Subject: Emergency jack for our new passenger car range

Hello,

We need a scissor jack to go into the boot of every car in our new range, 200,000 a year. A driver with no training must be able to change a wheel at the roadside with it. It may be used fifty times in its life, after years in a damp boot, and nobody will service it.

One jacking point carries up to 800 kg. The suspension gives up the load gradually: nothing at first touch, and all of it only once the saddle stands 220 mm above the ground. To clear the tyre we need at least 340 mm. The jack must survive 1.5 times the load and still work. The car may stand on a slope of 1 in 20.

The sill is flat underneath, with a welded seam hanging down from it, up to 22 mm deep and 5 mm thick, running along the car. On a flat tyre the seam's lower edge is only 115 mm off the ground, and the jack has to slide under it from the side. The saddle should stay level within 2 degrees all the way up, so that the sill can't slip off.

The driver turns the jack with the car's wheel wrench, which has a 21 mm hexagon socket and a 300 mm lever. He should need no more than 85 N. When he lets go, the car must stay where it is.

Closed, the jack lives in a pocket 450 mm long, 110 mm wide and 115 mm high. It must not rattle there. Please keep it under 3 kg.

We are aiming at 8 euros a piece, delivered and ready for use. How you make it and who supplies you is up to you.

Regards,
Vehicle equipment purchasing

**Design reasoning**

## From a 115 mm gap to a 340 mm lift

The jack must close below 115 mm and open beyond 340 mm. Four 160 mm arms do this. The lower pins sit 26 mm above the ground and the saddle's top 40 mm above the upper pins, so the height is 66 + 320 × sin(arm angle).

- Closed, the arms lie at 6.4° and the saddle is 102 mm high.
- Fully raised, they stand at 79° and it is 380 mm high.

The screw pulls the two side joints together. Its pull is load / tan(angle), so the low end governs. At 220 mm the angle is 28.8°, and 800 kg (7.85 kN) needs 14.3 kN. I rate the jack higher, at 900 kg from 200 mm upward (25°):

- Screw pull: 8.83 / tan 25° = 18.9 kN.
- Force along each arm: 8.83 / (2 × sin 25°) = 10.4 kN.

## Choices that the hand and the pocket settle

These are sized at the brief's 14.3 kN, with greased friction of 0.12.

| Question | Chosen | Alternative | Why it loses |
|---|---|---|---|
| Arm length | 160 mm | 140 or 180 mm | 140 reaches 341 mm, with nothing in hand; 180 makes the jack 447 mm long in a 450 mm pocket |
| Pivots at base and saddle | two pins each, arms geared together | one pin each | the frame could swing over on the base, and the saddle could tip |
| Drive | one nut, one plain trunnion | left- and right-hand threads, two nuts | two threads at 15.4 N m each need 103 N on the wrench |
| Thrust at the head | needle bearing | plain washer | the thread leaves 10.1 N m of the 25.5 allowed; a washer would need a mean radius of 5.9 mm, inside the 6 mm screw |
| Thread pitch | 2.5 mm | 4 mm | its lead angle of 7.3° exceeds the 7.1° friction angle, so the car could sink |
| Wide teeth | 4 mm plates inside 2.5 mm walls | arms of 6.5 mm sheet | the two upper arms alone gain about 0.75 kg, which passes 3 kg |

## A screw that pulls and stays put

The thread is trapezoidal, 12 × 2.5 mm, right hand. Its lead angle is 4.2°, so the load cannot turn it back. At the full rating it takes 18.9 kN × 5.4 mm × tan(4.2° + 7.1°) = 20 N m.

The 9 mm core is the weakest section: 18.9 kN over 64 mm² is 298 MPa, and with the torsion about 390 MPa combined. At 1.5 times the rating that is 580 MPa, against the 640 MPa yield of a class 8.8 screw. The bearing then carries 28.4 of its 30 kN.

The nut is 18 mm long, about seven turns. Flank pressure is about 64 MPa, which is high for a machine but meant for a few dozen greased lifts.

The hexagon is 20.8 mm across flats and 16 mm long, to enter the 21 mm wrench.

## Keeping the saddle level

Each arm ends in part of an eight-tooth, module 4 gear around its pin, which meshes with its neighbour 32 mm away. One wall has three teeth and the other two, half a pitch apart. Turned round, the same arm therefore meshes with itself, and left and right need only one part.

The teeth also hold the frame against side forces, with a poor lever. On a 1 in 20 slope I estimate about 4 kN on a mesh. That is why the plates widen the teeth to 6.5 mm.

## Nesting the arms

At each side joint the upper arm's walls lie inside the lower arm's, 0.3 mm apart, on a 12 mm journal. The journals push on the closed backs of open-ended jaws, so each arm slips over its journal at assembly and is then closed round it.

The lower arm widens from 40.4 mm at the journal to 58.4 mm at the base pin. This leaves room for the saddle to sink between the lower arms.

## Stops at both ends

At the bottom, the saddle's walls land on the base pins. The screw pushes the side joints apart and so clamps the frame there, well short of dead centre. At the top, the nut meets a collar crimped on the screw. A second collar pushes the plain trunnion outward when the empty jack is wound down. A spacer tube fills the 64.2 mm between the collars, so that at the top the nut's push ends on the plain trunnion and not on a crimped seat. Full travel is 257.5 mm, or 103 turns.

## Foot and sill

The base is 145 × 91 mm, with a 64 mm waist that holds the pins close to the arms. At full height a 1 in 20 push shifts the load line by 19 mm, which stays inside the sole.

The sill rests on two lands. Its seam hangs in a slot 10 mm wide and 26 mm deep, with an 18 mm mouth to lead it in.

## Pieces and processes at 200,000 a year

Eight euros leaves no room for turning or milling, so sheet parts are pressed and solid parts cold formed.

| Piece | Count | Material | Process | What it asks of the shape |
|---|---|---|---|---|
| Base | 1 | S355, 2.5 mm | blank, draw, trim, pierce, electrocoat | one thickness, generous radii, sloped floor step |
| Lower arm | 2 | S355, 2.5 mm | blank, form, trim, pierce, electrocoat | lips turned outward, jaws left open |
| Upper arm | 2 | S355, 2.5 mm | progressive die, electrocoat | a plain parallel channel |
| Toothed plates | 4 + 4 | S355, 4 mm | blank, projection weld, coat with the arm | rounded tooth roots |
| Saddle | 1 | S355, 4 mm | blank, form, trim, pierce, electrocoat | round slot corners |
| Pins | 2 + 2 | 23MnB4, drawn, not hardened | cold head, coat, rivet | a shoulder that keeps the arms free |
| Trunnions | 2 | 23MnB4 | cold forge one blank; drill, tap one; phosphate | straight journals until flared |
| Lead screw | 1 | 23MnB4 | cold head, roll, harden to 25 HRC, phosphate | flange and hexagon in one piece |
| Collars | 2 | C10C | cold form, pierce, crimp | a ring that first passes over the thread |
| Spacer tube | 1 | S355, 2.5 mm | blank, roll round, phosphate | a plain sleeve with square ends |

The thrust bearing is bought: 12.2 × 26 × 13 mm, greased in its own shell. The three foam pads for the pocket are bought too; the model and its 2.80 kg leave them out.

## Order of assembly

1. Weld the plates into the arms, then coat them.
2. Pin the lower arms into the base and the upper arms into the saddle, teeth in mesh, and rivet.
3. Lower the saddle group between the lower arms until the jaws line up.
4. Slip the bearing, plain trunnion, first collar, spacer tube and second collar on the screw; crimp the collars.
5. Pass the screw through the frame and wind the nut into the other jaws.
6. Close the jaws, flare the journals, grease, and run the jack through its stroke.

## Check against the brief

| Target | Verdict |
|---|---|
| 800 kg from 220 mm | Not met on paper with the sill on the edge of one land: the teeth must change first, then be tested; screw, bearing and pins have margin on paper; the arm sections have still to be worked out, with the bending that the mesh load puts into them |
| 1.5 times the load | Not met on paper: the teeth and the base's pin holes must change first, then be tested |
| Raised height 340 mm | Met: 380 mm |
| Pocket 450 × 110 × 115 mm; under the seam | Met as drawn: 407 × 91 × 102 mm; a base widened for the teeth has 19 mm to grow into |
| Seam 22 × 5 mm | Met: slot 26 × 10 mm |
| 21 mm wrench | Met: 20.8 mm hexagon |
| 85 N | Met at friction 0.12: 51 N at 800 kg and 220 mm, the worst point |
| Driver with no training | To be tested: the wrench must be refitted after each stroke |
| Holds by itself | Met at friction 0.12; the margin ends near 0.07 |
| Level within 2° | To be tested; about 1.5° estimated, from backlash and pin play |
| Slope of 1 in 20 | Not met on paper: the mesh load can rise to 11 kN, so stronger teeth come first, then a test; with the car facing up or down the hill the push runs along the pins, and the sideways bending of the arms has yet to be calculated |
| No rattle | To be tested: the screw clamps the frame shut, and three pads of closed-cell foam come with the jack, to be stuck into the pocket at one end, one side and the top. They are 48, 22 and 15 mm thick, for 43 mm of room lengthwise, 19 mm sideways and 13 mm in height, so each is squeezed; if the base widens for the teeth, the side pad must be thinner by as much |
| Fifty lifts, damp storage, no service | To be tested |
| 3 kg | 2.80 kg as drawn; to be worked out again with the stronger teeth and base |
| 8 euros | Not costed, which must be done before release; pressed and cold-formed parts, one arm for both sides and one trunnion blank serve it |

Weak spots, all still open:

- **Below 200 mm the rating does not hold.** The full 800 kg at 140 mm would pull 33 kN, more than the bearing's 30 kN. The jack relies on the suspension giving up its load gradually, as the brief says; purchasing must be asked for the load at each height up to 220 mm.
- **The teeth.** A 4 kN mesh load is near yield if a single tooth takes it all, and its root yields locally sooner. A sill resting on the outer edge of one land loads the mesh harder still, with an estimated 7 kN, and a 1 in 20 slope can bring that to 7 + 4 = 11 kN. If the teeth give way, the frame swings over and the car drops, so the teeth must be strengthened to hold 1.5 × 11 = 16.5 kN, at some cost in weight and in the width of the base. Their module, width and steel have to be worked out, together with the hub under them, of which the pins leave 5.4 mm. Toward the web the plates keep only 2.9 mm beside the pin hole, less than their own 4 mm, so piercing may bulge that edge; this has to be settled with the teeth. The model lacks these teeth, and also the thicker metal round the base's pin holes and the stronger stop for winding shut that are named below; it can't be released before all three are put right.
- **Pins.** The base pins, 32 mm apart, fare worst: with the sill 28 mm out on one land, and a 1 in 20 push adding 18 mm at full height, one of them takes 8.83 kN × (46 + 16) / 32 = 17.1 kN. If the load spreads evenly over wall and plate, that would bend a 10 mm pin at 8.55 kN × 4.8 mm / 98 mm³ = 419 MPa, and at about 630 MPa at 1.5 times the rating, where soft C10C stays bent. All four pins are therefore 13 mm thick, headed from 23MnB4 wire drawn to a yield of at least 400 MPa and left unhardened for riveting. The base pin then bends at 8.55 kN × 4.8 mm / 216 mm³ = 190 MPa, and at 285 MPa at 1.5 times the rating; a saddle pin takes up to 8.83 kN × (30 + 16) / 32 = 12.7 kN upright and 9.5 kN lengthwise, together 15.8 kN, and at 7.9 kN × 5.55 mm / 216 mm³ sees 203 and 305 MPa. Wider teeth lengthen these levers, so the pins must be worked out again with them.
- **Pin holes in the base.** At 1.5 times the rating the pressure under the 11 mm tails is 7.8 kN / (11 × 2.5 mm) = 284 MPa. Under the 17.1 kN above it reaches 12.8 kN on the same area, 465 MPa, so their edges still yield locally there. The base needs 12.8 kN / (11 mm × 355 MPa) = 3.3 mm of metal round them, which isn't in the model yet. Tails of 8.5 mm would bring about 600 MPa.
- **The wrench cannot turn right round.** The screw is only 44 to 183 mm above the ground, so the 300 mm lever must be taken off and refitted after each stroke. Whether a driver with no training manages this isn't shown: it needs a trial, and purchasing must be asked whether the car can carry a wrench with a ratchet.
- **The end stops.** At the top, the allowed 85 N on the wrench presses the nut on the collar with about 13 kN (25.5 N m over 2.0 mm of thread and face friction). At a friction of 0.07 the same torque acts over only 1.3 mm and gives about 20 kN. The 28 mm² shoulder alone would see 460 MPa at 13 kN, and the soft collar could be forced over it. With the spacer tube the collars can give way by only 0.3 mm before they rest on the plain trunnion. The 20 kN then press the collar's face at 20 kN / 108 mm² = 185 MPa and the tube at 20 kN / 116 mm² = 172 MPa, and the bearing holds 30 kN. Winding the jack shut that hard is not cured: it loads the first collar's seat as much the other way, where no trunnion backs it, and could spread the closed jaws. Collars, seats and jaws must be strengthened to hold 20 kN in that direction. Both ends need a test.

design.py (build123d, millimetres) builds the pieces and their assembly, and ends with product, the parts list, where each made piece names the folder of its shop programs. Its other words: bodies: what moves as one, the first standing still; joins: how the copies of a body hold; joints: a tree, each at 0 in the pose drawn; stops: copies that meet at the end of a range; loops: pins that close a linkage; couples: gears, screws, belts and cables; order: each copy with the way it comes from, and how far; show: about six seconds of the product at work; set: formed after fitting; carries: the load of its use; yearly: how many are made in a year; spec: the ratings, loads, sizes and flows of such a product.

FILE: design.py
from math import acos, cos, degrees, radians, sin, tan

from build123d import *

# Sheet and fits
SHEET, BEND_R = 2.5, 4
PLAY, PIN_PLAY = 0.3, 0.2  # at the journals and between walls that slide on each other; at the pins, where it would rock the saddle

# Linkage
ARM, SPAN = 160, 350  # pin to trunnion; trunnion to trunnion when closed
PIN_X, PIN_Z = 16, 26
CLOSED = degrees(acos((SPAN / 2 - PIN_X) / ARM))
SCREW_Z = PIN_Z + ARM * sin(radians(CLOSED))
TOP_PIN_Z = 2 * SCREW_Z - PIN_Z

# Base
BASE_X, WAIST_X, WAIST_Y, WING_ANGLE, CORNER_R, WAIST_R = 72.5, 33, 32, 29, 12, 10
SOLE, STEP, STEP_SLOPE, STEP_R, STEP_CORNER_R = 9.5, 3, 50, 2.5, 7
WALL_H, WALL_X, RIM_H, RIM_X = 42, 31, 10, 68
BASE_HOLE_D, BASE_HOLE_X = 16, 38
RIM_NOTCH_W, RIM_NOTCH_Z, RIM_NOTCH_DEPTH, RIM_NOTCH_R = 20, 6, 1, 2

# Trunnions
BLOCK_L, BLOCK_Y, BLOCK_H, BLOCK_R, BLOCK_END_D, BLOCK_END_R = 18, 14.6, 23, 4, 26, 4
JOURNAL_D, FLARE_D, FLARE_H, FLARE_DOME = 12, 14.6, 2.4, 0.5
BORE_D, SINK_D = 12.3, 12.5

# Both arms: x runs from the pin to the trunnion, z from the web to the open side
EAR_R, JAW_GAP, EDGE_R = 15, 9, 1.25
WEB_START = -11
TEETH, PRESSURE_ANGLE, TIP_R, ROOT_R, BACKLASH = 8, 30, 19.5, 12, 0.45  # module 4 sectors keep the jack upright and the saddle level
TOOTH_R, GULLET_R = 0.5, 1.2
SECTORS = {1: (90, 3), -1: (112.5, 2)}  # each wall's first tooth and count: half a pitch apart, so that one arm serves both sides
PLATE_T, PLATE_L, PLATE_EDGE = 4, 20, 9.5

# Upper arm, which nests in the lower one
UPPER_Y = BLOCK_Y + PLAY + SHEET
UPPER_WEB, UPPER_EDGE, UPPER_WEB_END = -17, 12, 135
TOOL_HOLE_D, TOOL_HOLES = 8, (35, 95)

# Lower arm
EAR_Y, PIVOT_Y = UPPER_Y + PLAY + SHEET, WAIST_Y - SHEET - PLAY
LOWER_WEB, LOWER_EDGE, LOWER_WEB_END, NOTCH_R = -16, 14, 138, 6
TAPER, TAPER_FROM, TAPER_TO, KINK_R = 3.3, 50, 135, 20  # the taper ends within the web, which takes its side thrust off the ears
FLARE_TO = 22  # the walls flare out to meet the base
WALL_LINE = [(-2 * EAR_R, PIVOT_Y), (FLARE_TO, PIVOT_Y), (TAPER_FROM, EAR_Y + (TAPER_TO - TAPER_FROM) * tan(radians(TAPER))),
             (TAPER_TO, EAR_Y), (ARM + 2 * EAR_R, EAR_Y)]
LIP_W, LIP_R, LIP_RAMP = 3, 3.75, 2
LIP_Z = LOWER_EDGE - SHEET - LIP_R
LIPS = {1: [(28, 149)], -1: [(28, 68), (78, 149)]}  # from and to, on each wall
WINDOW_FROM, WINDOW_TO, WINDOW_W, WINDOW_TAPER, WINDOW_R = 105.5, 128, 21.5, 3.5, 2.5
SLOT_W, SLOT_TO, SLOT_TIP, OPENING_W, OPENING_TO = 8, 79, 90, 17, 59
OPENING_FROM = 11

# Pins
PIN_D, TAIL_D, RIVET_PLAY = 13, 11, 0.1
HEAD_D, HEAD_H, HEAD_R = 16, 3, 1

# Saddle
SADDLE_T, SADDLE_BEND_R, SADDLE_UP, SADDLE_R = 4, 6, 40, 6
LAND_X, SADDLE_X, FOOT_X = 28, 32, 22  # half its length at the top, at the pins and at the foot
SADDLE_DOWN = TOP_PIN_Z - PIN_Z - (PIN_D + RIVET_PLAY) / 2  # wound down, its walls land on the base pins: the jack shuts tight, well short of dead centre
SEAM_W, SEAM_DEPTH, SEAM_R = 10, 26, 3  # the sill rests on the two lands, and a welded seam up to 25 high hangs free between them
MOUTH_W, MOUTH_ANGLE = 18, 30  # leads the seam in
SADDLE_Y = UPPER_Y + PLAY + SADDLE_T

# Lead screw, forged in one with its head; the rolled thread is trapezoidal, 12 x 2.5, right hand
THREAD_D, PITCH, FLANK, THREAD_DEPTH, GROOVE_TIP = 12, 2.5, 15, 1.5, 0.9
CORE_D, SHANK_L = THREAD_D - 2 * THREAD_DEPTH, 105.5
HEX_AF, HEX_L, HEX_TOP_D, HEX_TURN = 20.8, 16, 20, 15  # takes the 21 mm wheel wrench (ISO 272)
FLANGE_D, FLANGE_L, FLANGE_R = 26.6, 4.5, 1.2
HEAD_FILLET, TIP_L = 0.8, 1  # the tip stands that far beyond the nut

# Two collars, each crimped to a hexagon in a neck of the screw
COLLAR_AF, COLLAR_D, COLLAR_L = 17, 19, 5
NECK_D, END_PLAY = 10.4, 0.3  # the neck is as thick as the blank that the thread is rolled from

# Thrust bearing: needle rollers and two thick washers in one shell, drawn as a shell and a race
BEARING_D, BEARING_L, SHELL_L, SHELL_R, RACE_D = 26, 13, 12, 1.5, 22
RACE_L, RACE_BORE_D, HOUSING_BORE_D = 5, 12.2, 12.4  # both bores slip over the thread

# Along the screw, from its flange
FLANGE_X = BLOCK_L / 2 + BEARING_L  # to the middle of the plain trunnion
NUT_Z = -FLANGE_X - SPAN
TIP_Z = NUT_Z - BLOCK_L / 2 - TIP_L
COLLAR_Z = (-FLANGE_X - BLOCK_L / 2 - END_PLAY - COLLAR_L, -SHANK_L)  # one pushes the plain trunnion outward; the other stops the nut at full lift
SPACER_L = COLLAR_Z[0] - COLLAR_Z[1] - COLLAR_L  # a tube between the collars passes the nut's push at full lift on to the plain trunnion
TRAVEL = -SHANK_L - NUT_Z - BLOCK_L / 2

UP = (Align.CENTER, Align.CENTER, Align.MIN)
DOWN = (Align.CENTER, Align.CENTER, Align.MAX)
ONWARD = (Align.MIN, Align.CENTER)


def both_sides(half):
    """The closed outline of which these points are the +y half, from left to right."""
    return [(x, -y) for x, y in half] + [(x, y) for x, y in reversed(half) if y]


def bow_tie(inset, corner_r):
    """The plan of the base, that far inside its wall."""
    waist_x, waist_y = WAIST_X + inset * tan(radians(WING_ANGLE / 2)), WAIST_Y - inset
    end_x = BASE_X - inset
    end_y = waist_y + (end_x - waist_x) * tan(radians(WING_ANGLE))
    with BuildSketch() as plan:
        Polygon(*both_sides([(-end_x, end_y), (-waist_x, waist_y), (waist_x, waist_y), (end_x, end_y)]), align=None)
        fillet([v for v in plan.vertices() if abs(v.X) > end_x - 1], corner_r)
        fillet([v for v in plan.vertices() if abs(v.X) < waist_x + 1], WAIST_R + inset)
    return plan.sketch


def base_form(inset, height):
    """The drawn pan with its stepped floor, as a solid: its outside at inset 0, its inside at inset SHEET."""
    shift = inset * tan(radians(45 - STEP_SLOPE / 2))
    plan, step = bow_tie(inset, CORNER_R - inset), bow_tie(SOLE - shift, STEP_CORNER_R + shift)
    with BuildPart() as pan:
        extrude(Pos(Z=inset) * plan, height - inset)
        fillet(pan.edges().group_by(Axis.Z)[0], BEND_R + SHEET - inset)
        extrude(Pos(Z=inset) * step, STEP, taper=STEP_SLOPE, mode=Mode.SUBTRACT)
        floor = pan.faces().filter_by(Plane.XY).sort_by(Axis.Z)[1]
        fillet(floor.edges(), STEP_R + inset)
        sole = pan.faces().filter_by(Plane.XY).sort_by(Axis.Z)[0]
        fillet(sole.inner_wires()[0].edges(), STEP_R + SHEET - inset)
    return pan.part


def pin_holes(z):
    """Holes for two shoulder rivets: the shanks' in the -y wall, the tails' in the +y wall."""
    with BuildPart() as holes:
        for d, way in ((PIN_D + RIVET_PLAY, 1), (TAIL_D + RIVET_PLAY, -1)):
            with BuildSketch(Plane.XZ):
                with Locations((-PIN_X, z), (PIN_X, z)):
                    Circle(d / 2)
            extrude(amount=way * BASE_X)
    return holes.part


def make_base():
    outside, inside, holes = base_form(0, WALL_H), base_form(SHEET, WALL_H), pin_holes(PIN_Z)
    with BuildPart() as base:
        add(outside)
        add(inside, mode=Mode.SUBTRACT)
        with BuildSketch(Plane.XZ) as wall:  # high at the pins, falling to a low rim at the ends
            Polygon((0, 0), (2 * BASE_X, 0), (2 * BASE_X, RIM_H), (RIM_X, RIM_H), (WALL_X, WALL_H), (0, WALL_H), align=None)
            fillet([v for v in wall.vertices() if 0 < v.X < BASE_X], WAIST_R)
            mirror(about=Plane.YZ)
        extrude(amount=BASE_X, both=True, mode=Mode.INTERSECT)
        with BuildSketch(Plane.YZ):  # a notch in the middle of each end, its edge trimmed back
            with Locations((0, RIM_H)):
                RectangleRounded(RIM_NOTCH_W, 2 * (RIM_H - RIM_NOTCH_Z), RIM_NOTCH_R)
        extrude(amount=2 * BASE_X, both=True, mode=Mode.SUBTRACT)
        with BuildSketch():
            with GridLocations(2 * (BASE_X - RIM_NOTCH_DEPTH + RIM_H / 2), 0, 2, 1):
                RectangleRounded(RIM_H, RIM_NOTCH_W, RIM_NOTCH_R)
        extrude(amount=RIM_H, mode=Mode.SUBTRACT)
        add(holes, mode=Mode.SUBTRACT)
        with Locations((-BASE_HOLE_X, 0), (BASE_HOLE_X, 0)):
            Hole(BASE_HOLE_D / 2)
    return base.part


def tooth():
    """One involute tooth along +x; its pitch radius is half the distance between the pins."""
    base_r = PIN_X * cos(radians(PRESSURE_ANGLE))

    def involute(r):
        return degrees(tan(acos(base_r / r)) - acos(base_r / r))

    half = 90 / TEETH - degrees(BACKLASH / 4 / PIN_X) + involute(PIN_X)
    flank = [Vector(r, 0).rotate(Axis.Z, half - involute(r)) for r in (base_r, PIN_X, TIP_R)]
    with BuildSketch() as sketch:
        with BuildLine():
            Polyline((0, 0), (0, flank[0].Y), flank[0])
            ThreePointArc(*flank)
            Line(flank[2], (flank[2].X, 0))
            mirror(about=Plane.XZ)
        make_face()
        fillet([v for v in sketch.vertices() if v.X > PIN_X and abs(v.Y) > TOOTH_R], TOOTH_R)
    return sketch.sketch


def sector(side, back):
    """The hub with that wall's teeth, cut off that far from the pin toward the web."""
    (first, count), one_tooth = SECTORS[side], tooth()
    with BuildSketch() as hub:
        Circle(ROOT_R)
        with PolarLocations(0, count, first, count * 360 / TEETH):
            add(one_tooth)
        fillet([v for v in hub.vertices() if Vector(v).length < ROOT_R + 0.1], GULLET_R)
        split(bisect_by=Plane.XZ.offset(back), keep=Keep.BOTTOM)
    return hub.sketch


def sector_plate(side):
    """It lies on the pin like the wall beside it, and is welded to that wall at its tail."""
    hub = sector(side, PLATE_EDGE)
    with BuildPart() as plate:
        with BuildSketch() as plan:
            add(hub)
            Polygon((0, -PLATE_EDGE), (PLATE_L, -PLATE_EDGE), (PLATE_L, ROOT_R), (0, ROOT_R), align=None)
            fillet(plan.vertices().group_by(Axis.X)[-1] + plan.vertices().group_by(Axis.Y)[0].sort_by(Axis.X)[:1], PLATE_T / 2)
            Circle((PIN_D + PIN_PLAY) / 2, mode=Mode.SUBTRACT)
        extrude(amount=PLATE_T / 2, both=True)
    return plate.part


def make_three_tooth_plate():
    return sector_plate(1)


def make_two_tooth_plate():
    return sector_plate(-1)


def arm_wall(side, web_z, edge):
    """An arm's wall from the side, from its bend to its free edge: toothed sector, pin hole, and the jaws that are closed round a journal."""
    bend_z = web_z + SHEET + BEND_R
    hub = sector(side, -bend_z)
    with BuildSketch() as wall:
        add(hub)
        Polygon((WEB_START, bend_z), (ARM, bend_z), (ARM, edge), (ROOT_R, edge), (WEB_START, 0), align=None)
        Circle((PIN_D + PIN_PLAY) / 2, mode=Mode.SUBTRACT)
        with Locations((ARM, 0)):
            Circle(EAR_R)
            Circle((JOURNAL_D + PLAY) / 2, mode=Mode.SUBTRACT)
            Rectangle(EAR_R, JAW_GAP, align=ONWARD, mode=Mode.SUBTRACT)
        fillet(wall.vertices().group_by(Axis.X)[-1], EDGE_R)
    return wall.sketch


def make_upper_arm():
    walls = {side: arm_wall(side, UPPER_WEB, UPPER_EDGE) for side in SECTORS}
    with BuildPart() as arm:
        with BuildSketch(Plane.YZ.offset(WEB_START)):
            RectangleRounded(2 * UPPER_Y, -2 * UPPER_WEB, BEND_R + SHEET)
            RectangleRounded(2 * (UPPER_Y - SHEET), -2 * (UPPER_WEB + SHEET), BEND_R, mode=Mode.SUBTRACT)
        extrude(amount=UPPER_WEB_END - WEB_START)
        split(bisect_by=Plane.XY.offset(UPPER_WEB + SHEET + BEND_R), keep=Keep.BOTTOM)
        with Locations([(x, 0) for x in TOOL_HOLES]):
            Hole(TOOL_HOLE_D / 2, -UPPER_WEB)
        for side, wall in walls.items():
            extrude(Plane.XZ.offset(-side * UPPER_Y) * wall, SHEET, dir=(0, -side, 0))
    return arm.part


def lower_plan(inset):
    """The lower arm from below, that far inside its walls: wide at the pin, tapered, parallel at the ears."""
    with BuildSketch() as plan:
        Polygon(*both_sides(WALL_LINE), align=None)
        fillet([v for v in plan.vertices() if 0 < v.X < ARM], KINK_R)
        if inset:
            offset(amount=-inset)
    return plan.sketch


def lower_form(inset, web_z=LOWER_WEB):
    """The channel as a solid: its outside at inset 0, its inside at inset SHEET."""
    plan = lower_plan(inset)
    with BuildPart() as form:
        extrude(Pos(Z=web_z + inset) * plan, 2 * EAR_R - web_z - inset)
        fillet(form.edges().group_by(Axis.Z)[0].filter_by(Axis.Y, reverse=True), BEND_R + SHEET - inset)
    return form.part


def lower_openings():
    """The window and the pointed slot in the lower arm's web."""
    end_w = WINDOW_W - 2 * (WINDOW_TO - WINDOW_FROM) * tan(radians(WINDOW_TAPER))
    with BuildSketch() as openings:
        Polygon(*both_sides([(WINDOW_FROM, WINDOW_W / 2), (WINDOW_TO, end_w / 2)]), align=None)
        fillet(openings.vertices(), WINDOW_R)
        Polygon(*both_sides([(OPENING_FROM, OPENING_W / 2), (OPENING_TO, OPENING_W / 2), (OPENING_TO, SLOT_W / 2),
                             (SLOT_TO, SLOT_W / 2), (SLOT_TIP, 0)]), align=None)
        fillet([v for v in openings.vertices() if v.X < WINDOW_FROM], EDGE_R)
    return openings.sketch


def lower_web():
    """The web with its two bends, notched between the ears."""
    outside, inside, openings = lower_form(0), lower_form(SHEET), lower_openings()
    bend_z, notch_end = LOWER_WEB + SHEET + BEND_R, LOWER_WEB_END + NOTCH_R
    with BuildPart() as web:
        add(outside)
        add(inside, mode=Mode.SUBTRACT)
        with BuildSketch(Plane.XZ):
            Polygon((WEB_START, LOWER_WEB), (notch_end - SHEET, LOWER_WEB), (notch_end + SHEET, bend_z), (WEB_START, bend_z), align=None)
        extrude(amount=WAIST_Y, both=True, mode=Mode.INTERSECT)
        with BuildSketch():
            add(openings)
            with Locations((LOWER_WEB_END, 0)):
                RectangleRounded(2 * EAR_R, 2 * (EAR_Y - SHEET), NOTCH_R, align=ONWARD)
        extrude(amount=LOWER_WEB, mode=Mode.SUBTRACT)
    return web.part


def wall_y(x):
    (x0, y0), (x1, y1) = next((a, b) for a, b in zip(WALL_LINE, WALL_LINE[1:]) if x <= b[0])
    return y0 + (y1 - y0) * (x - x0) / (x1 - x0)


def along_walls(section):
    """A section, x outward, swept along both walls; its origin runs on their outer faces where the lips begin to bend."""
    with BuildPart() as rails:
        with BuildLine(Plane.XY.offset(LIP_Z)):
            FilletPolyline(*WALL_LINE, radius=KINK_R)
        sweep(Pos(*WALL_LINE[0], LIP_Z) * (Plane.YZ * section))
        mirror(about=Plane.XZ)
    return rails.part


def lip_zones():
    """The room above the walls in which their edges are lips, with a ramp at each end."""
    with BuildPart() as zones:
        with BuildSketch(Plane.XY.offset(LIP_Z)):
            for side, lips in LIPS.items():
                for ends in lips:
                    first, last = ([(x, SHEET), (x, wall_y(x)), (x + 2 * way * LIP_RAMP, wall_y(x) + 2 * LIP_W)] for x, way in zip(ends, (1, -1)))
                    Polygon(*[(x, side * y) for x, y in first + last[::-1]], align=None)
        extrude(amount=EAR_R)
    return zones.part


def lip_section():
    """The wall's free edge, turned outward against buckling."""
    with BuildSketch() as section:
        with Locations((LIP_R, 0)):
            Circle(LIP_R + SHEET)
            Circle(LIP_R, mode=Mode.SUBTRACT)
        with Locations((LIP_W, 0)):
            Rectangle(EAR_R, EAR_R, align=(Align.MAX, Align.MIN), mode=Mode.INTERSECT)
    return section.sketch


def make_lower_arm():
    walls = {side: arm_wall(side, LOWER_WEB, LOWER_EDGE) for side in SECTORS}
    band, web, zones = lower_plan(0) - lower_plan(SHEET), lower_web(), lip_zones()
    lips = along_walls(lip_section()) & zones
    with BuildPart() as arm:
        for side, wall in walls.items():
            extrude(Plane.XZ * wall, WAIST_Y, dir=(0, side, 0))
        extrude(band, 2 * EAR_R, both=True, mode=Mode.INTERSECT)
        add(web)
        add(zones, mode=Mode.SUBTRACT)
        add(lips)
    return arm.part


def make_saddle():
    """z = 0 is the height of its pins."""
    holes, floor, throat = pin_holes(0), SADDLE_UP - SEAM_DEPTH, SADDLE_UP - (MOUTH_W - SEAM_W) / 2 / tan(radians(MOUTH_ANGLE))
    with BuildPart() as saddle:
        with BuildSketch(Plane.YZ):
            RectangleRounded(2 * SADDLE_Y, 2 * SADDLE_UP, SADDLE_BEND_R + SADDLE_T)
            RectangleRounded(2 * (SADDLE_Y - SADDLE_T), 2 * (SADDLE_UP - SADDLE_T), SADDLE_BEND_R, mode=Mode.SUBTRACT)
        extrude(amount=SADDLE_X, both=True)
        with BuildSketch(Plane.XZ) as wall:
            Polygon((0, -SADDLE_DOWN), (FOOT_X, -SADDLE_DOWN), (SADDLE_X, -PIN_D), (SADDLE_X, PIN_D), (LAND_X, SADDLE_UP), (MOUTH_W / 2, SADDLE_UP),
                    (SEAM_W / 2, throat), (SEAM_W / 2, floor), (0, floor), align=None)
            fillet([v for v in wall.vertices() if v.X > PIN_X and v.Y < floor], SADDLE_R)
            fillet([v for v in wall.vertices() if 0 < v.X < MOUTH_W / 2 - 1], SEAM_R)
            mirror(about=Plane.YZ)
        extrude(amount=SADDLE_Y, both=True, mode=Mode.INTERSECT)
        add(holes, mode=Mode.SUBTRACT)
    return saddle.part


def rivet(half_width, wall):
    """A shoulder rivet along z, as set over the two walls of a bracket; the shoulder keeps the arms free."""
    with BuildPart() as pin:
        with Locations((0, 0, half_width)):
            Cylinder(HEAD_D / 2, HEAD_H, align=UP)
            Cylinder(PIN_D / 2, 2 * half_width - wall, align=DOWN)
        with Locations((0, 0, -half_width)):
            Cylinder(TAIL_D / 2, wall, align=UP)
            Cylinder(HEAD_D / 2, HEAD_H, align=DOWN)
        rims = pin.edges().filter_by(GeomType.CIRCLE).sort_by(Axis.Z)
        fillet([rims[0], rims[-1]], HEAD_R)
    return pin.part


def make_base_pin():
    return rivet(WAIST_Y, SHEET)


def make_saddle_pin():
    return rivet(SADDLE_Y, SADDLE_T)

def trunnion():
    """The forged block with its journals along y, their ends flared over the jaws."""
    neck = EAR_Y + PLAY
    rim, crown = (FLARE_D / 2, neck + FLARE_H), (0, neck + FLARE_H + FLARE_DOME)
    with BuildPart() as block:
        with BuildSketch() as half:
            with BuildLine():
                Polyline(crown, (0, 0), (BLOCK_END_D / 2, 0), (BLOCK_END_D / 2, BLOCK_Y), (JOURNAL_D / 2, BLOCK_Y), (JOURNAL_D / 2, neck), rim)
                TangentArc(crown, rim, tangent=(1, 0))
            make_face()
            fillet(half.vertices().group_by(Axis.X)[-1].sort_by(Axis.Y)[-1], BLOCK_END_R)
            mirror(about=Plane.XZ)
        revolve(axis=Axis.Y)
        with BuildSketch(Plane.XZ):
            RectangleRounded(BLOCK_H, BLOCK_L, BLOCK_R)
        extrude(amount=WAIST_Y, both=True, mode=Mode.INTERSECT)
    return block.part


def make_plain_trunnion():
    block = trunnion()
    with BuildPart() as plain:
        add(block)
        Hole(BORE_D / 2)
    return plain.part


def make_nut_trunnion():
    """Tapped to suit the screw; the thread is drawn plain"""
    block = trunnion()
    with BuildPart() as nut:
        add(block)
        with Locations(Plane.XY.offset(BLOCK_L / 2), Plane.YX.offset(BLOCK_L / 2)):
            CounterSinkHole(THREAD_D / 2, SINK_D / 2, counter_sink_angle=90)
    return nut.part


def thread_groove():
    """The turns of the screw's trapezoidal groove, from its tip."""
    floor, depth = CORE_D / 2, THREAD_DEPTH + PLAY
    with BuildPart() as turn:
        with BuildSketch(Plane.XZ):
            Polygon(*both_sides([(floor, GROOVE_TIP / 2), (floor + depth, GROOVE_TIP / 2 + depth * tan(radians(FLANK)))]), align=None)
        sweep(path=Edge.make_helix(PITCH, PITCH, floor), is_frenet=True)
    return [Pos(Z=TIP_Z + (k - 0.5) * PITCH) * turn.part for k in range(int((-SHANK_L - TIP_Z) / PITCH) + 2)]

def make_lead_screw():
    """z = 0 is where its flange bears on the race."""
    height, groove = FLANGE_L + HEX_L, thread_groove()
    with BuildPart() as screw:
        with BuildSketch(Plane.XY.offset(FLANGE_L)):
            RegularPolygon(HEX_AF / 2, 6, major_radius=False)
        extrude(amount=HEX_L)
        Cone(HEX_TOP_D / 2 + height, HEX_TOP_D / 2, height, align=UP, mode=Mode.INTERSECT)
        with BuildSketch(Plane.XZ) as half:
            Polygon((0, TIP_Z), (THREAD_D / 2 - TIP_L, TIP_Z), (THREAD_D / 2, TIP_Z + TIP_L), (THREAD_D / 2, 0),
                    (FLANGE_D / 2, 0), (FLANGE_D / 2, FLANGE_L), (0, FLANGE_L), align=None)
            fillet(half.vertices().group_by(Axis.X)[-1], FLANGE_R)
            fillet(half.vertices().sort_by_distance((THREAD_D / 2, 0))[0], HEAD_FILLET)
        revolve()
        add(groove, mode=Mode.SUBTRACT)
        with Locations([(0, 0, z) for z in COLLAR_Z]):
            Cylinder(THREAD_D, COLLAR_L, align=UP, mode=Mode.SUBTRACT)
            Cylinder(NECK_D / 2, COLLAR_L, align=UP)
    return screw.part


def make_collar():
    with BuildPart() as collar:
        with BuildSketch():
            RegularPolygon(COLLAR_AF / 2, 6, major_radius=False, rotation=30)
            Circle(COLLAR_D / 2, mode=Mode.INTERSECT)
            Circle(NECK_D / 2, mode=Mode.SUBTRACT)
        extrude(amount=COLLAR_L)
    return collar.part


def make_spacer_tube():
    with BuildPart() as tube:
        with BuildSketch():
            Circle(BORE_D / 2 + SHEET)
            Circle(BORE_D / 2, mode=Mode.SUBTRACT)
        extrude(amount=SPACER_L)
    return tube.part


def make_bearing_shell():
    with BuildPart() as shell:
        Cylinder(BEARING_D / 2, SHELL_L, align=UP)
        fillet(shell.edges().filter_by(GeomType.CIRCLE), SHELL_R)
        with Locations((0, 0, SHELL_L)):
            CounterBoreHole(HOUSING_BORE_D / 2, RACE_D / 2 + PLAY, SHELL_L - BEARING_L + RACE_L)
    return shell.part


def make_bearing_race():
    with BuildPart() as race:
        with Locations((0, 0, BEARING_L)):
            Cylinder(RACE_D / 2, RACE_L, align=DOWN)
            CounterSinkHole(RACE_BORE_D / 2, RACE_BORE_D / 2 + HEAD_FILLET, counter_sink_angle=90)
    return race.part


if __name__ == "__main__":
    lower_arm, upper_arm, base_pin, saddle_pin = make_lower_arm(), make_upper_arm(), make_base_pin(), make_saddle_pin()
    lower = Pos(PIN_X, 0, PIN_Z) * Rot(Y=-CLOSED)
    upper = Pos(PIN_X, 0, TOP_PIN_Z) * Rot(Y=CLOSED) * Rot(X=180)
    plate_3, plate_2, collar = make_three_tooth_plate(), make_two_tooth_plate(), make_collar()
    arms = [(Rot(Z=turn) * arm, y - SHEET - PLATE_T / 2) for arm, y in ((lower, PIVOT_Y), (upper, UPPER_Y)) for turn in (0, 180)]
    on_screw = Pos(Z=SCREW_Z) * Rot(Y=90)
    flange = SPAN / 2 + FLANGE_X
    assembly = Compound(children=[
        make_base(),  # Base-1
        *[Rot(Z=turn) * lower * lower_arm for turn in (0, 180)],  # Lower arm
        *[Pos(x, 0, PIN_Z) * Rot(X=90) * base_pin for x in (PIN_X, -PIN_X)],  # Base pin
        *[Rot(Z=turn) * upper * upper_arm for turn in (0, 180)],  # Upper arm
        *[arm * Pos(Y=y) * Rot(X=90) * plate_3 for arm, y in arms],  # Three-tooth plate
        *[arm * Pos(Y=-y) * Rot(X=90) * plate_2 for arm, y in arms],  # Two-tooth plate
        Pos(Z=TOP_PIN_Z) * make_saddle(),  # Saddle-1
        *[Pos(x, 0, TOP_PIN_Z) * Rot(X=90) * saddle_pin for x in (PIN_X, -PIN_X)],  # Saddle pin
        Pos(X=-SPAN / 2) * on_screw * make_nut_trunnion(),  # Nut trunnion-1
        Pos(X=SPAN / 2) * on_screw * make_plain_trunnion(),  # Plain trunnion-1
        Pos(X=flange - BEARING_L) * on_screw * make_bearing_shell(),  # Bearing shell-1
        Pos(X=flange - BEARING_L) * on_screw * make_bearing_race(),  # Bearing race-1
        Pos(X=flange) * on_screw * Rot(Z=HEX_TURN) * make_lead_screw(),  # Lead screw-1
        *[Pos(X=flange + z) * on_screw * collar for z in COLLAR_Z],  # Collar
        Pos(X=flange + COLLAR_Z[1] + COLLAR_L) * on_screw * make_spacer_tube(),  # Spacer tube-1
    ])

ALONG, BACK, ACROSS = [1, 0, 0], [-1, 0, 0], [0, 1, 0]
NUT_AT, PLAIN_AT = [-SPAN / 2, 0, SCREW_Z], [SPAN / 2, 0, SCREW_Z]
FULL_WIND = 360 * TRAVEL / PITCH
SWING = degrees(acos(((SPAN - TRAVEL) / 2 - PIN_X) / ARM)) - CLOSED  # of each arm, between the two stops
CLOCKWISE, ANTICLOCKWISE = {"axis": ACROSS, "range": [0, SWING]}, {"axis": ACROSS, "range": [-SWING, 0]}
LOAD, LOAD_ANGLE = 8830, 25
WRENCH = 85 * 300
PRESSED = {"material": "structural steel S355", "finish": "black paint"}
PHOSPHATED = "#5e5953 phosphated steel"
RIVETED = {"material": "bolt steel 23MnB4", "finish": "black paint", "set": True}
FORGED = {"material": "bolt steel 23MnB4", "finish": PHOSPHATED}
BEARING = {"bought": "needle roller thrust bearing for jacks, 12.2 x 26 x 13, greased in a crimped shell, 30 kN static",
           "material": "bearing steel 100Cr6", "finish": "zinc steel"}
ARMS = {arm: [arm, f"Three-tooth plate-{n}", f"Two-tooth plate-{n}"]
        for n, arm in enumerate(("Lower arm-1", "Lower arm-2", "Upper arm-1", "Upper arm-2"), 1)}


def thread(male, start, end):
    return [{"male": male, "d": THREAD_D, "pitch": PITCH, "from": [0, 0, start], "to": [0, 0, end]}]


def toothed(arm, open_side):
    """An arm gets its two plates before it is coated."""
    return {"group": arm, "steps": [{"put": [arm]}, {"put": ARMS[arm][1:], "from": [0, 0, open_side], "travel": 40}]}


product = {
    "name": "Scissor jack",
    "yearly": 200000,
    "pieces": {
        "Base": {"folder": "base", **PRESSED},
        "Lower arm": {"folder": "lower_arm", **PRESSED, "set": True},
        "Upper arm": {"folder": "upper_arm", **PRESSED, "set": True},
        "Three-tooth plate": {"folder": "three_tooth_plate", **PRESSED},
        "Two-tooth plate": {"folder": "two_tooth_plate", **PRESSED},
        "Saddle": {"folder": "saddle", **PRESSED},
        "Base pin": {"folder": "base_pin", **RIVETED},
        "Saddle pin": {"folder": "saddle_pin", **RIVETED},
        "Nut trunnion": {"folder": "nut_trunnion", **FORGED, "set": True, "threads": thread(False, -BLOCK_L / 2, BLOCK_L / 2)},
        "Plain trunnion": {"folder": "plain_trunnion", **FORGED, "set": True},
        "Lead screw": {"folder": "lead_screw", **FORGED, "threads": thread(True, TIP_Z, -SHANK_L)},
        "Collar": {"folder": "collar", **RIVETED, "material": "cold-heading steel C10C", "finish": PHOSPHATED},
        "Spacer tube": {"folder": "spacer_tube", **PRESSED, "finish": PHOSPHATED},
        "Bearing shell": {**BEARING, "grams": 24},
        "Bearing race": {**BEARING, "grams": 12},
    },
    "bodies": {
        "base": ["Base-1", "Base pin-1", "Base pin-2"],
        "lower right": ARMS["Lower arm-1"], "lower left": ARMS["Lower arm-2"],
        "upper right": ARMS["Upper arm-1"], "upper left": ARMS["Upper arm-2"],
        "saddle": ["Saddle-1", "Saddle pin-1", "Saddle pin-2"],
        "nut": ["Nut trunnion-1"],
        "trunnion": ["Plain trunnion-1", "Bearing shell-1"],  # the shell is captive on the shank; only the load keeps it from turning
        "screw": ["Lead screw-1", "Collar-1", "Spacer tube-1", "Collar-2", "Bearing race-1"],
    },
    "joins": [*[[f"{bracket} pin-{n}", f"{bracket}-1", "stake"] for bracket in ("Base", "Saddle") for n in (1, 2)],
              *[[f"Collar-{n}", "Lead screw-1", "crimp"] for n in (1, 2)],
              *[[plate, arm, "weld"] for arm, *plates in ARMS.values() for plate in plates]],  # two projection welds each, with a pilot through both pin holes
    "joints": [  # thread and journals are greased for life at assembly; the lead angle of 4.2 degrees locks the screw, and so holds every joint under load
        {"name": "lower left", "type": "hinge", "on": "base", "moves": "lower left", "at": [-PIN_X, 0, PIN_Z], **CLOCKWISE},
        {"name": "lower right", "type": "hinge", "on": "base", "moves": "lower right", "at": [PIN_X, 0, PIN_Z], **ANTICLOCKWISE},
        {"name": "nut", "type": "hinge", "on": "lower left", "moves": "nut", "at": NUT_AT, **ANTICLOCKWISE},
        {"name": "wind", "type": "screw", "on": "nut", "moves": "screw", "at": NUT_AT, "axis": BACK, "pitch": PITCH, "range": [0, FULL_WIND]},
        {"name": "bearing", "type": "hinge", "on": "screw", "moves": "trunnion", "at": PLAIN_AT, "axis": ALONG},
        {"name": "upper left", "type": "hinge", "on": "nut", "moves": "upper left", "at": NUT_AT, **ANTICLOCKWISE},
        {"name": "saddle", "type": "hinge", "on": "upper left", "moves": "saddle", "at": [-PIN_X, 0, TOP_PIN_Z], **CLOCKWISE},
        {"name": "upper right", "type": "hinge", "on": "saddle", "moves": "upper right", "at": [PIN_X, 0, TOP_PIN_Z], **CLOCKWISE},
    ],
    "loops": [{"between": [arm, "trunnion"], "at": [SPAN / 2, side * y, SCREW_Z], "axis": ACROSS}  # one at each pair of jaws
              for arm, y in (("lower right", EAR_Y - SHEET / 2), ("upper right", UPPER_Y - SHEET / 2)) for side in (-1, 1)],
    "couples": [{"follows": "lower right", "drive": "lower left", "ratio": -1, "between": ["Lower arm-1", "Lower arm-2"]},
                {"follows": "upper right", "drive": "saddle", "ratio": 1, "between": ["Upper arm-1", "Upper arm-2"]}],
    "stops": [{"joint": "wind", "at": 0, "between": ["Saddle-1", "Base pin-1"]},
              {"joint": "wind", "at": FULL_WIND, "between": ["Collar-2", "Nut trunnion-1"]}],
    "order": [
        {"put": ["Base-1"]},
        toothed("Lower arm-1", 1), toothed("Lower arm-2", 1),
        {"put": ["@Lower arm-1"], "from": [0, 0, 1], "travel": 50},
        {"put": ["@Lower arm-2"], "from": [-1, 0, 0.1], "travel": 100},
        {"put": ["Base pin-1", "Base pin-2"], "from": [0, -1, 0], "travel": 80},
        {"group": "top", "steps": [
            {"put": ["Saddle-1"]},
            toothed("Upper arm-1", -1), toothed("Upper arm-2", -1),
            {"put": ["@Upper arm-1"], "from": ALONG, "travel": 50},
            {"put": ["@Upper arm-2"], "from": BACK, "travel": 50},
            {"put": ["Saddle pin-1", "Saddle pin-2"], "from": [0, -1, 0], "travel": 60}]},
        {"put": ["@top"], "from": [0, 0, 1], "travel": 60},
        {"group": "spindle", "steps": [
            {"put": ["Lead screw-1"]},
            *[{"put": copies, "from": BACK, "travel": 400}
              for copies in (["Bearing shell-1", "Bearing race-1"], ["Plain trunnion-1"], ["Collar-1"], ["Spacer tube-1"], ["Collar-2"])]]},
        {"put": ["@spindle"], "from": ALONG, "travel": 400},
        {"put": ["Nut trunnion-1"], "from": BACK, "travel": 50},  # turning the screw draws it into the open jaws
    ],
    "show": [{"move": {"wind": 0.9 * FULL_WIND}, "seconds": 3.5}, {"move": {"wind": 0}, "seconds": 2.5}],
    "carries": [{"on": ["Saddle-1"], "newtons": LOAD}],  # lifted from LOAD_ANGLE upward; closed, the saddle passes it straight to the base pins
    "spec": {"size": [407, 91, 102], "grams": 2800,
             "work": [{"drive": "wind", "by": "arm", "rated": WRENCH, "out": "lower left", "travel": SWING,
                       "newtons": 2 * LOAD * ARM * cos(radians(LOAD_ANGLE))}]},
}
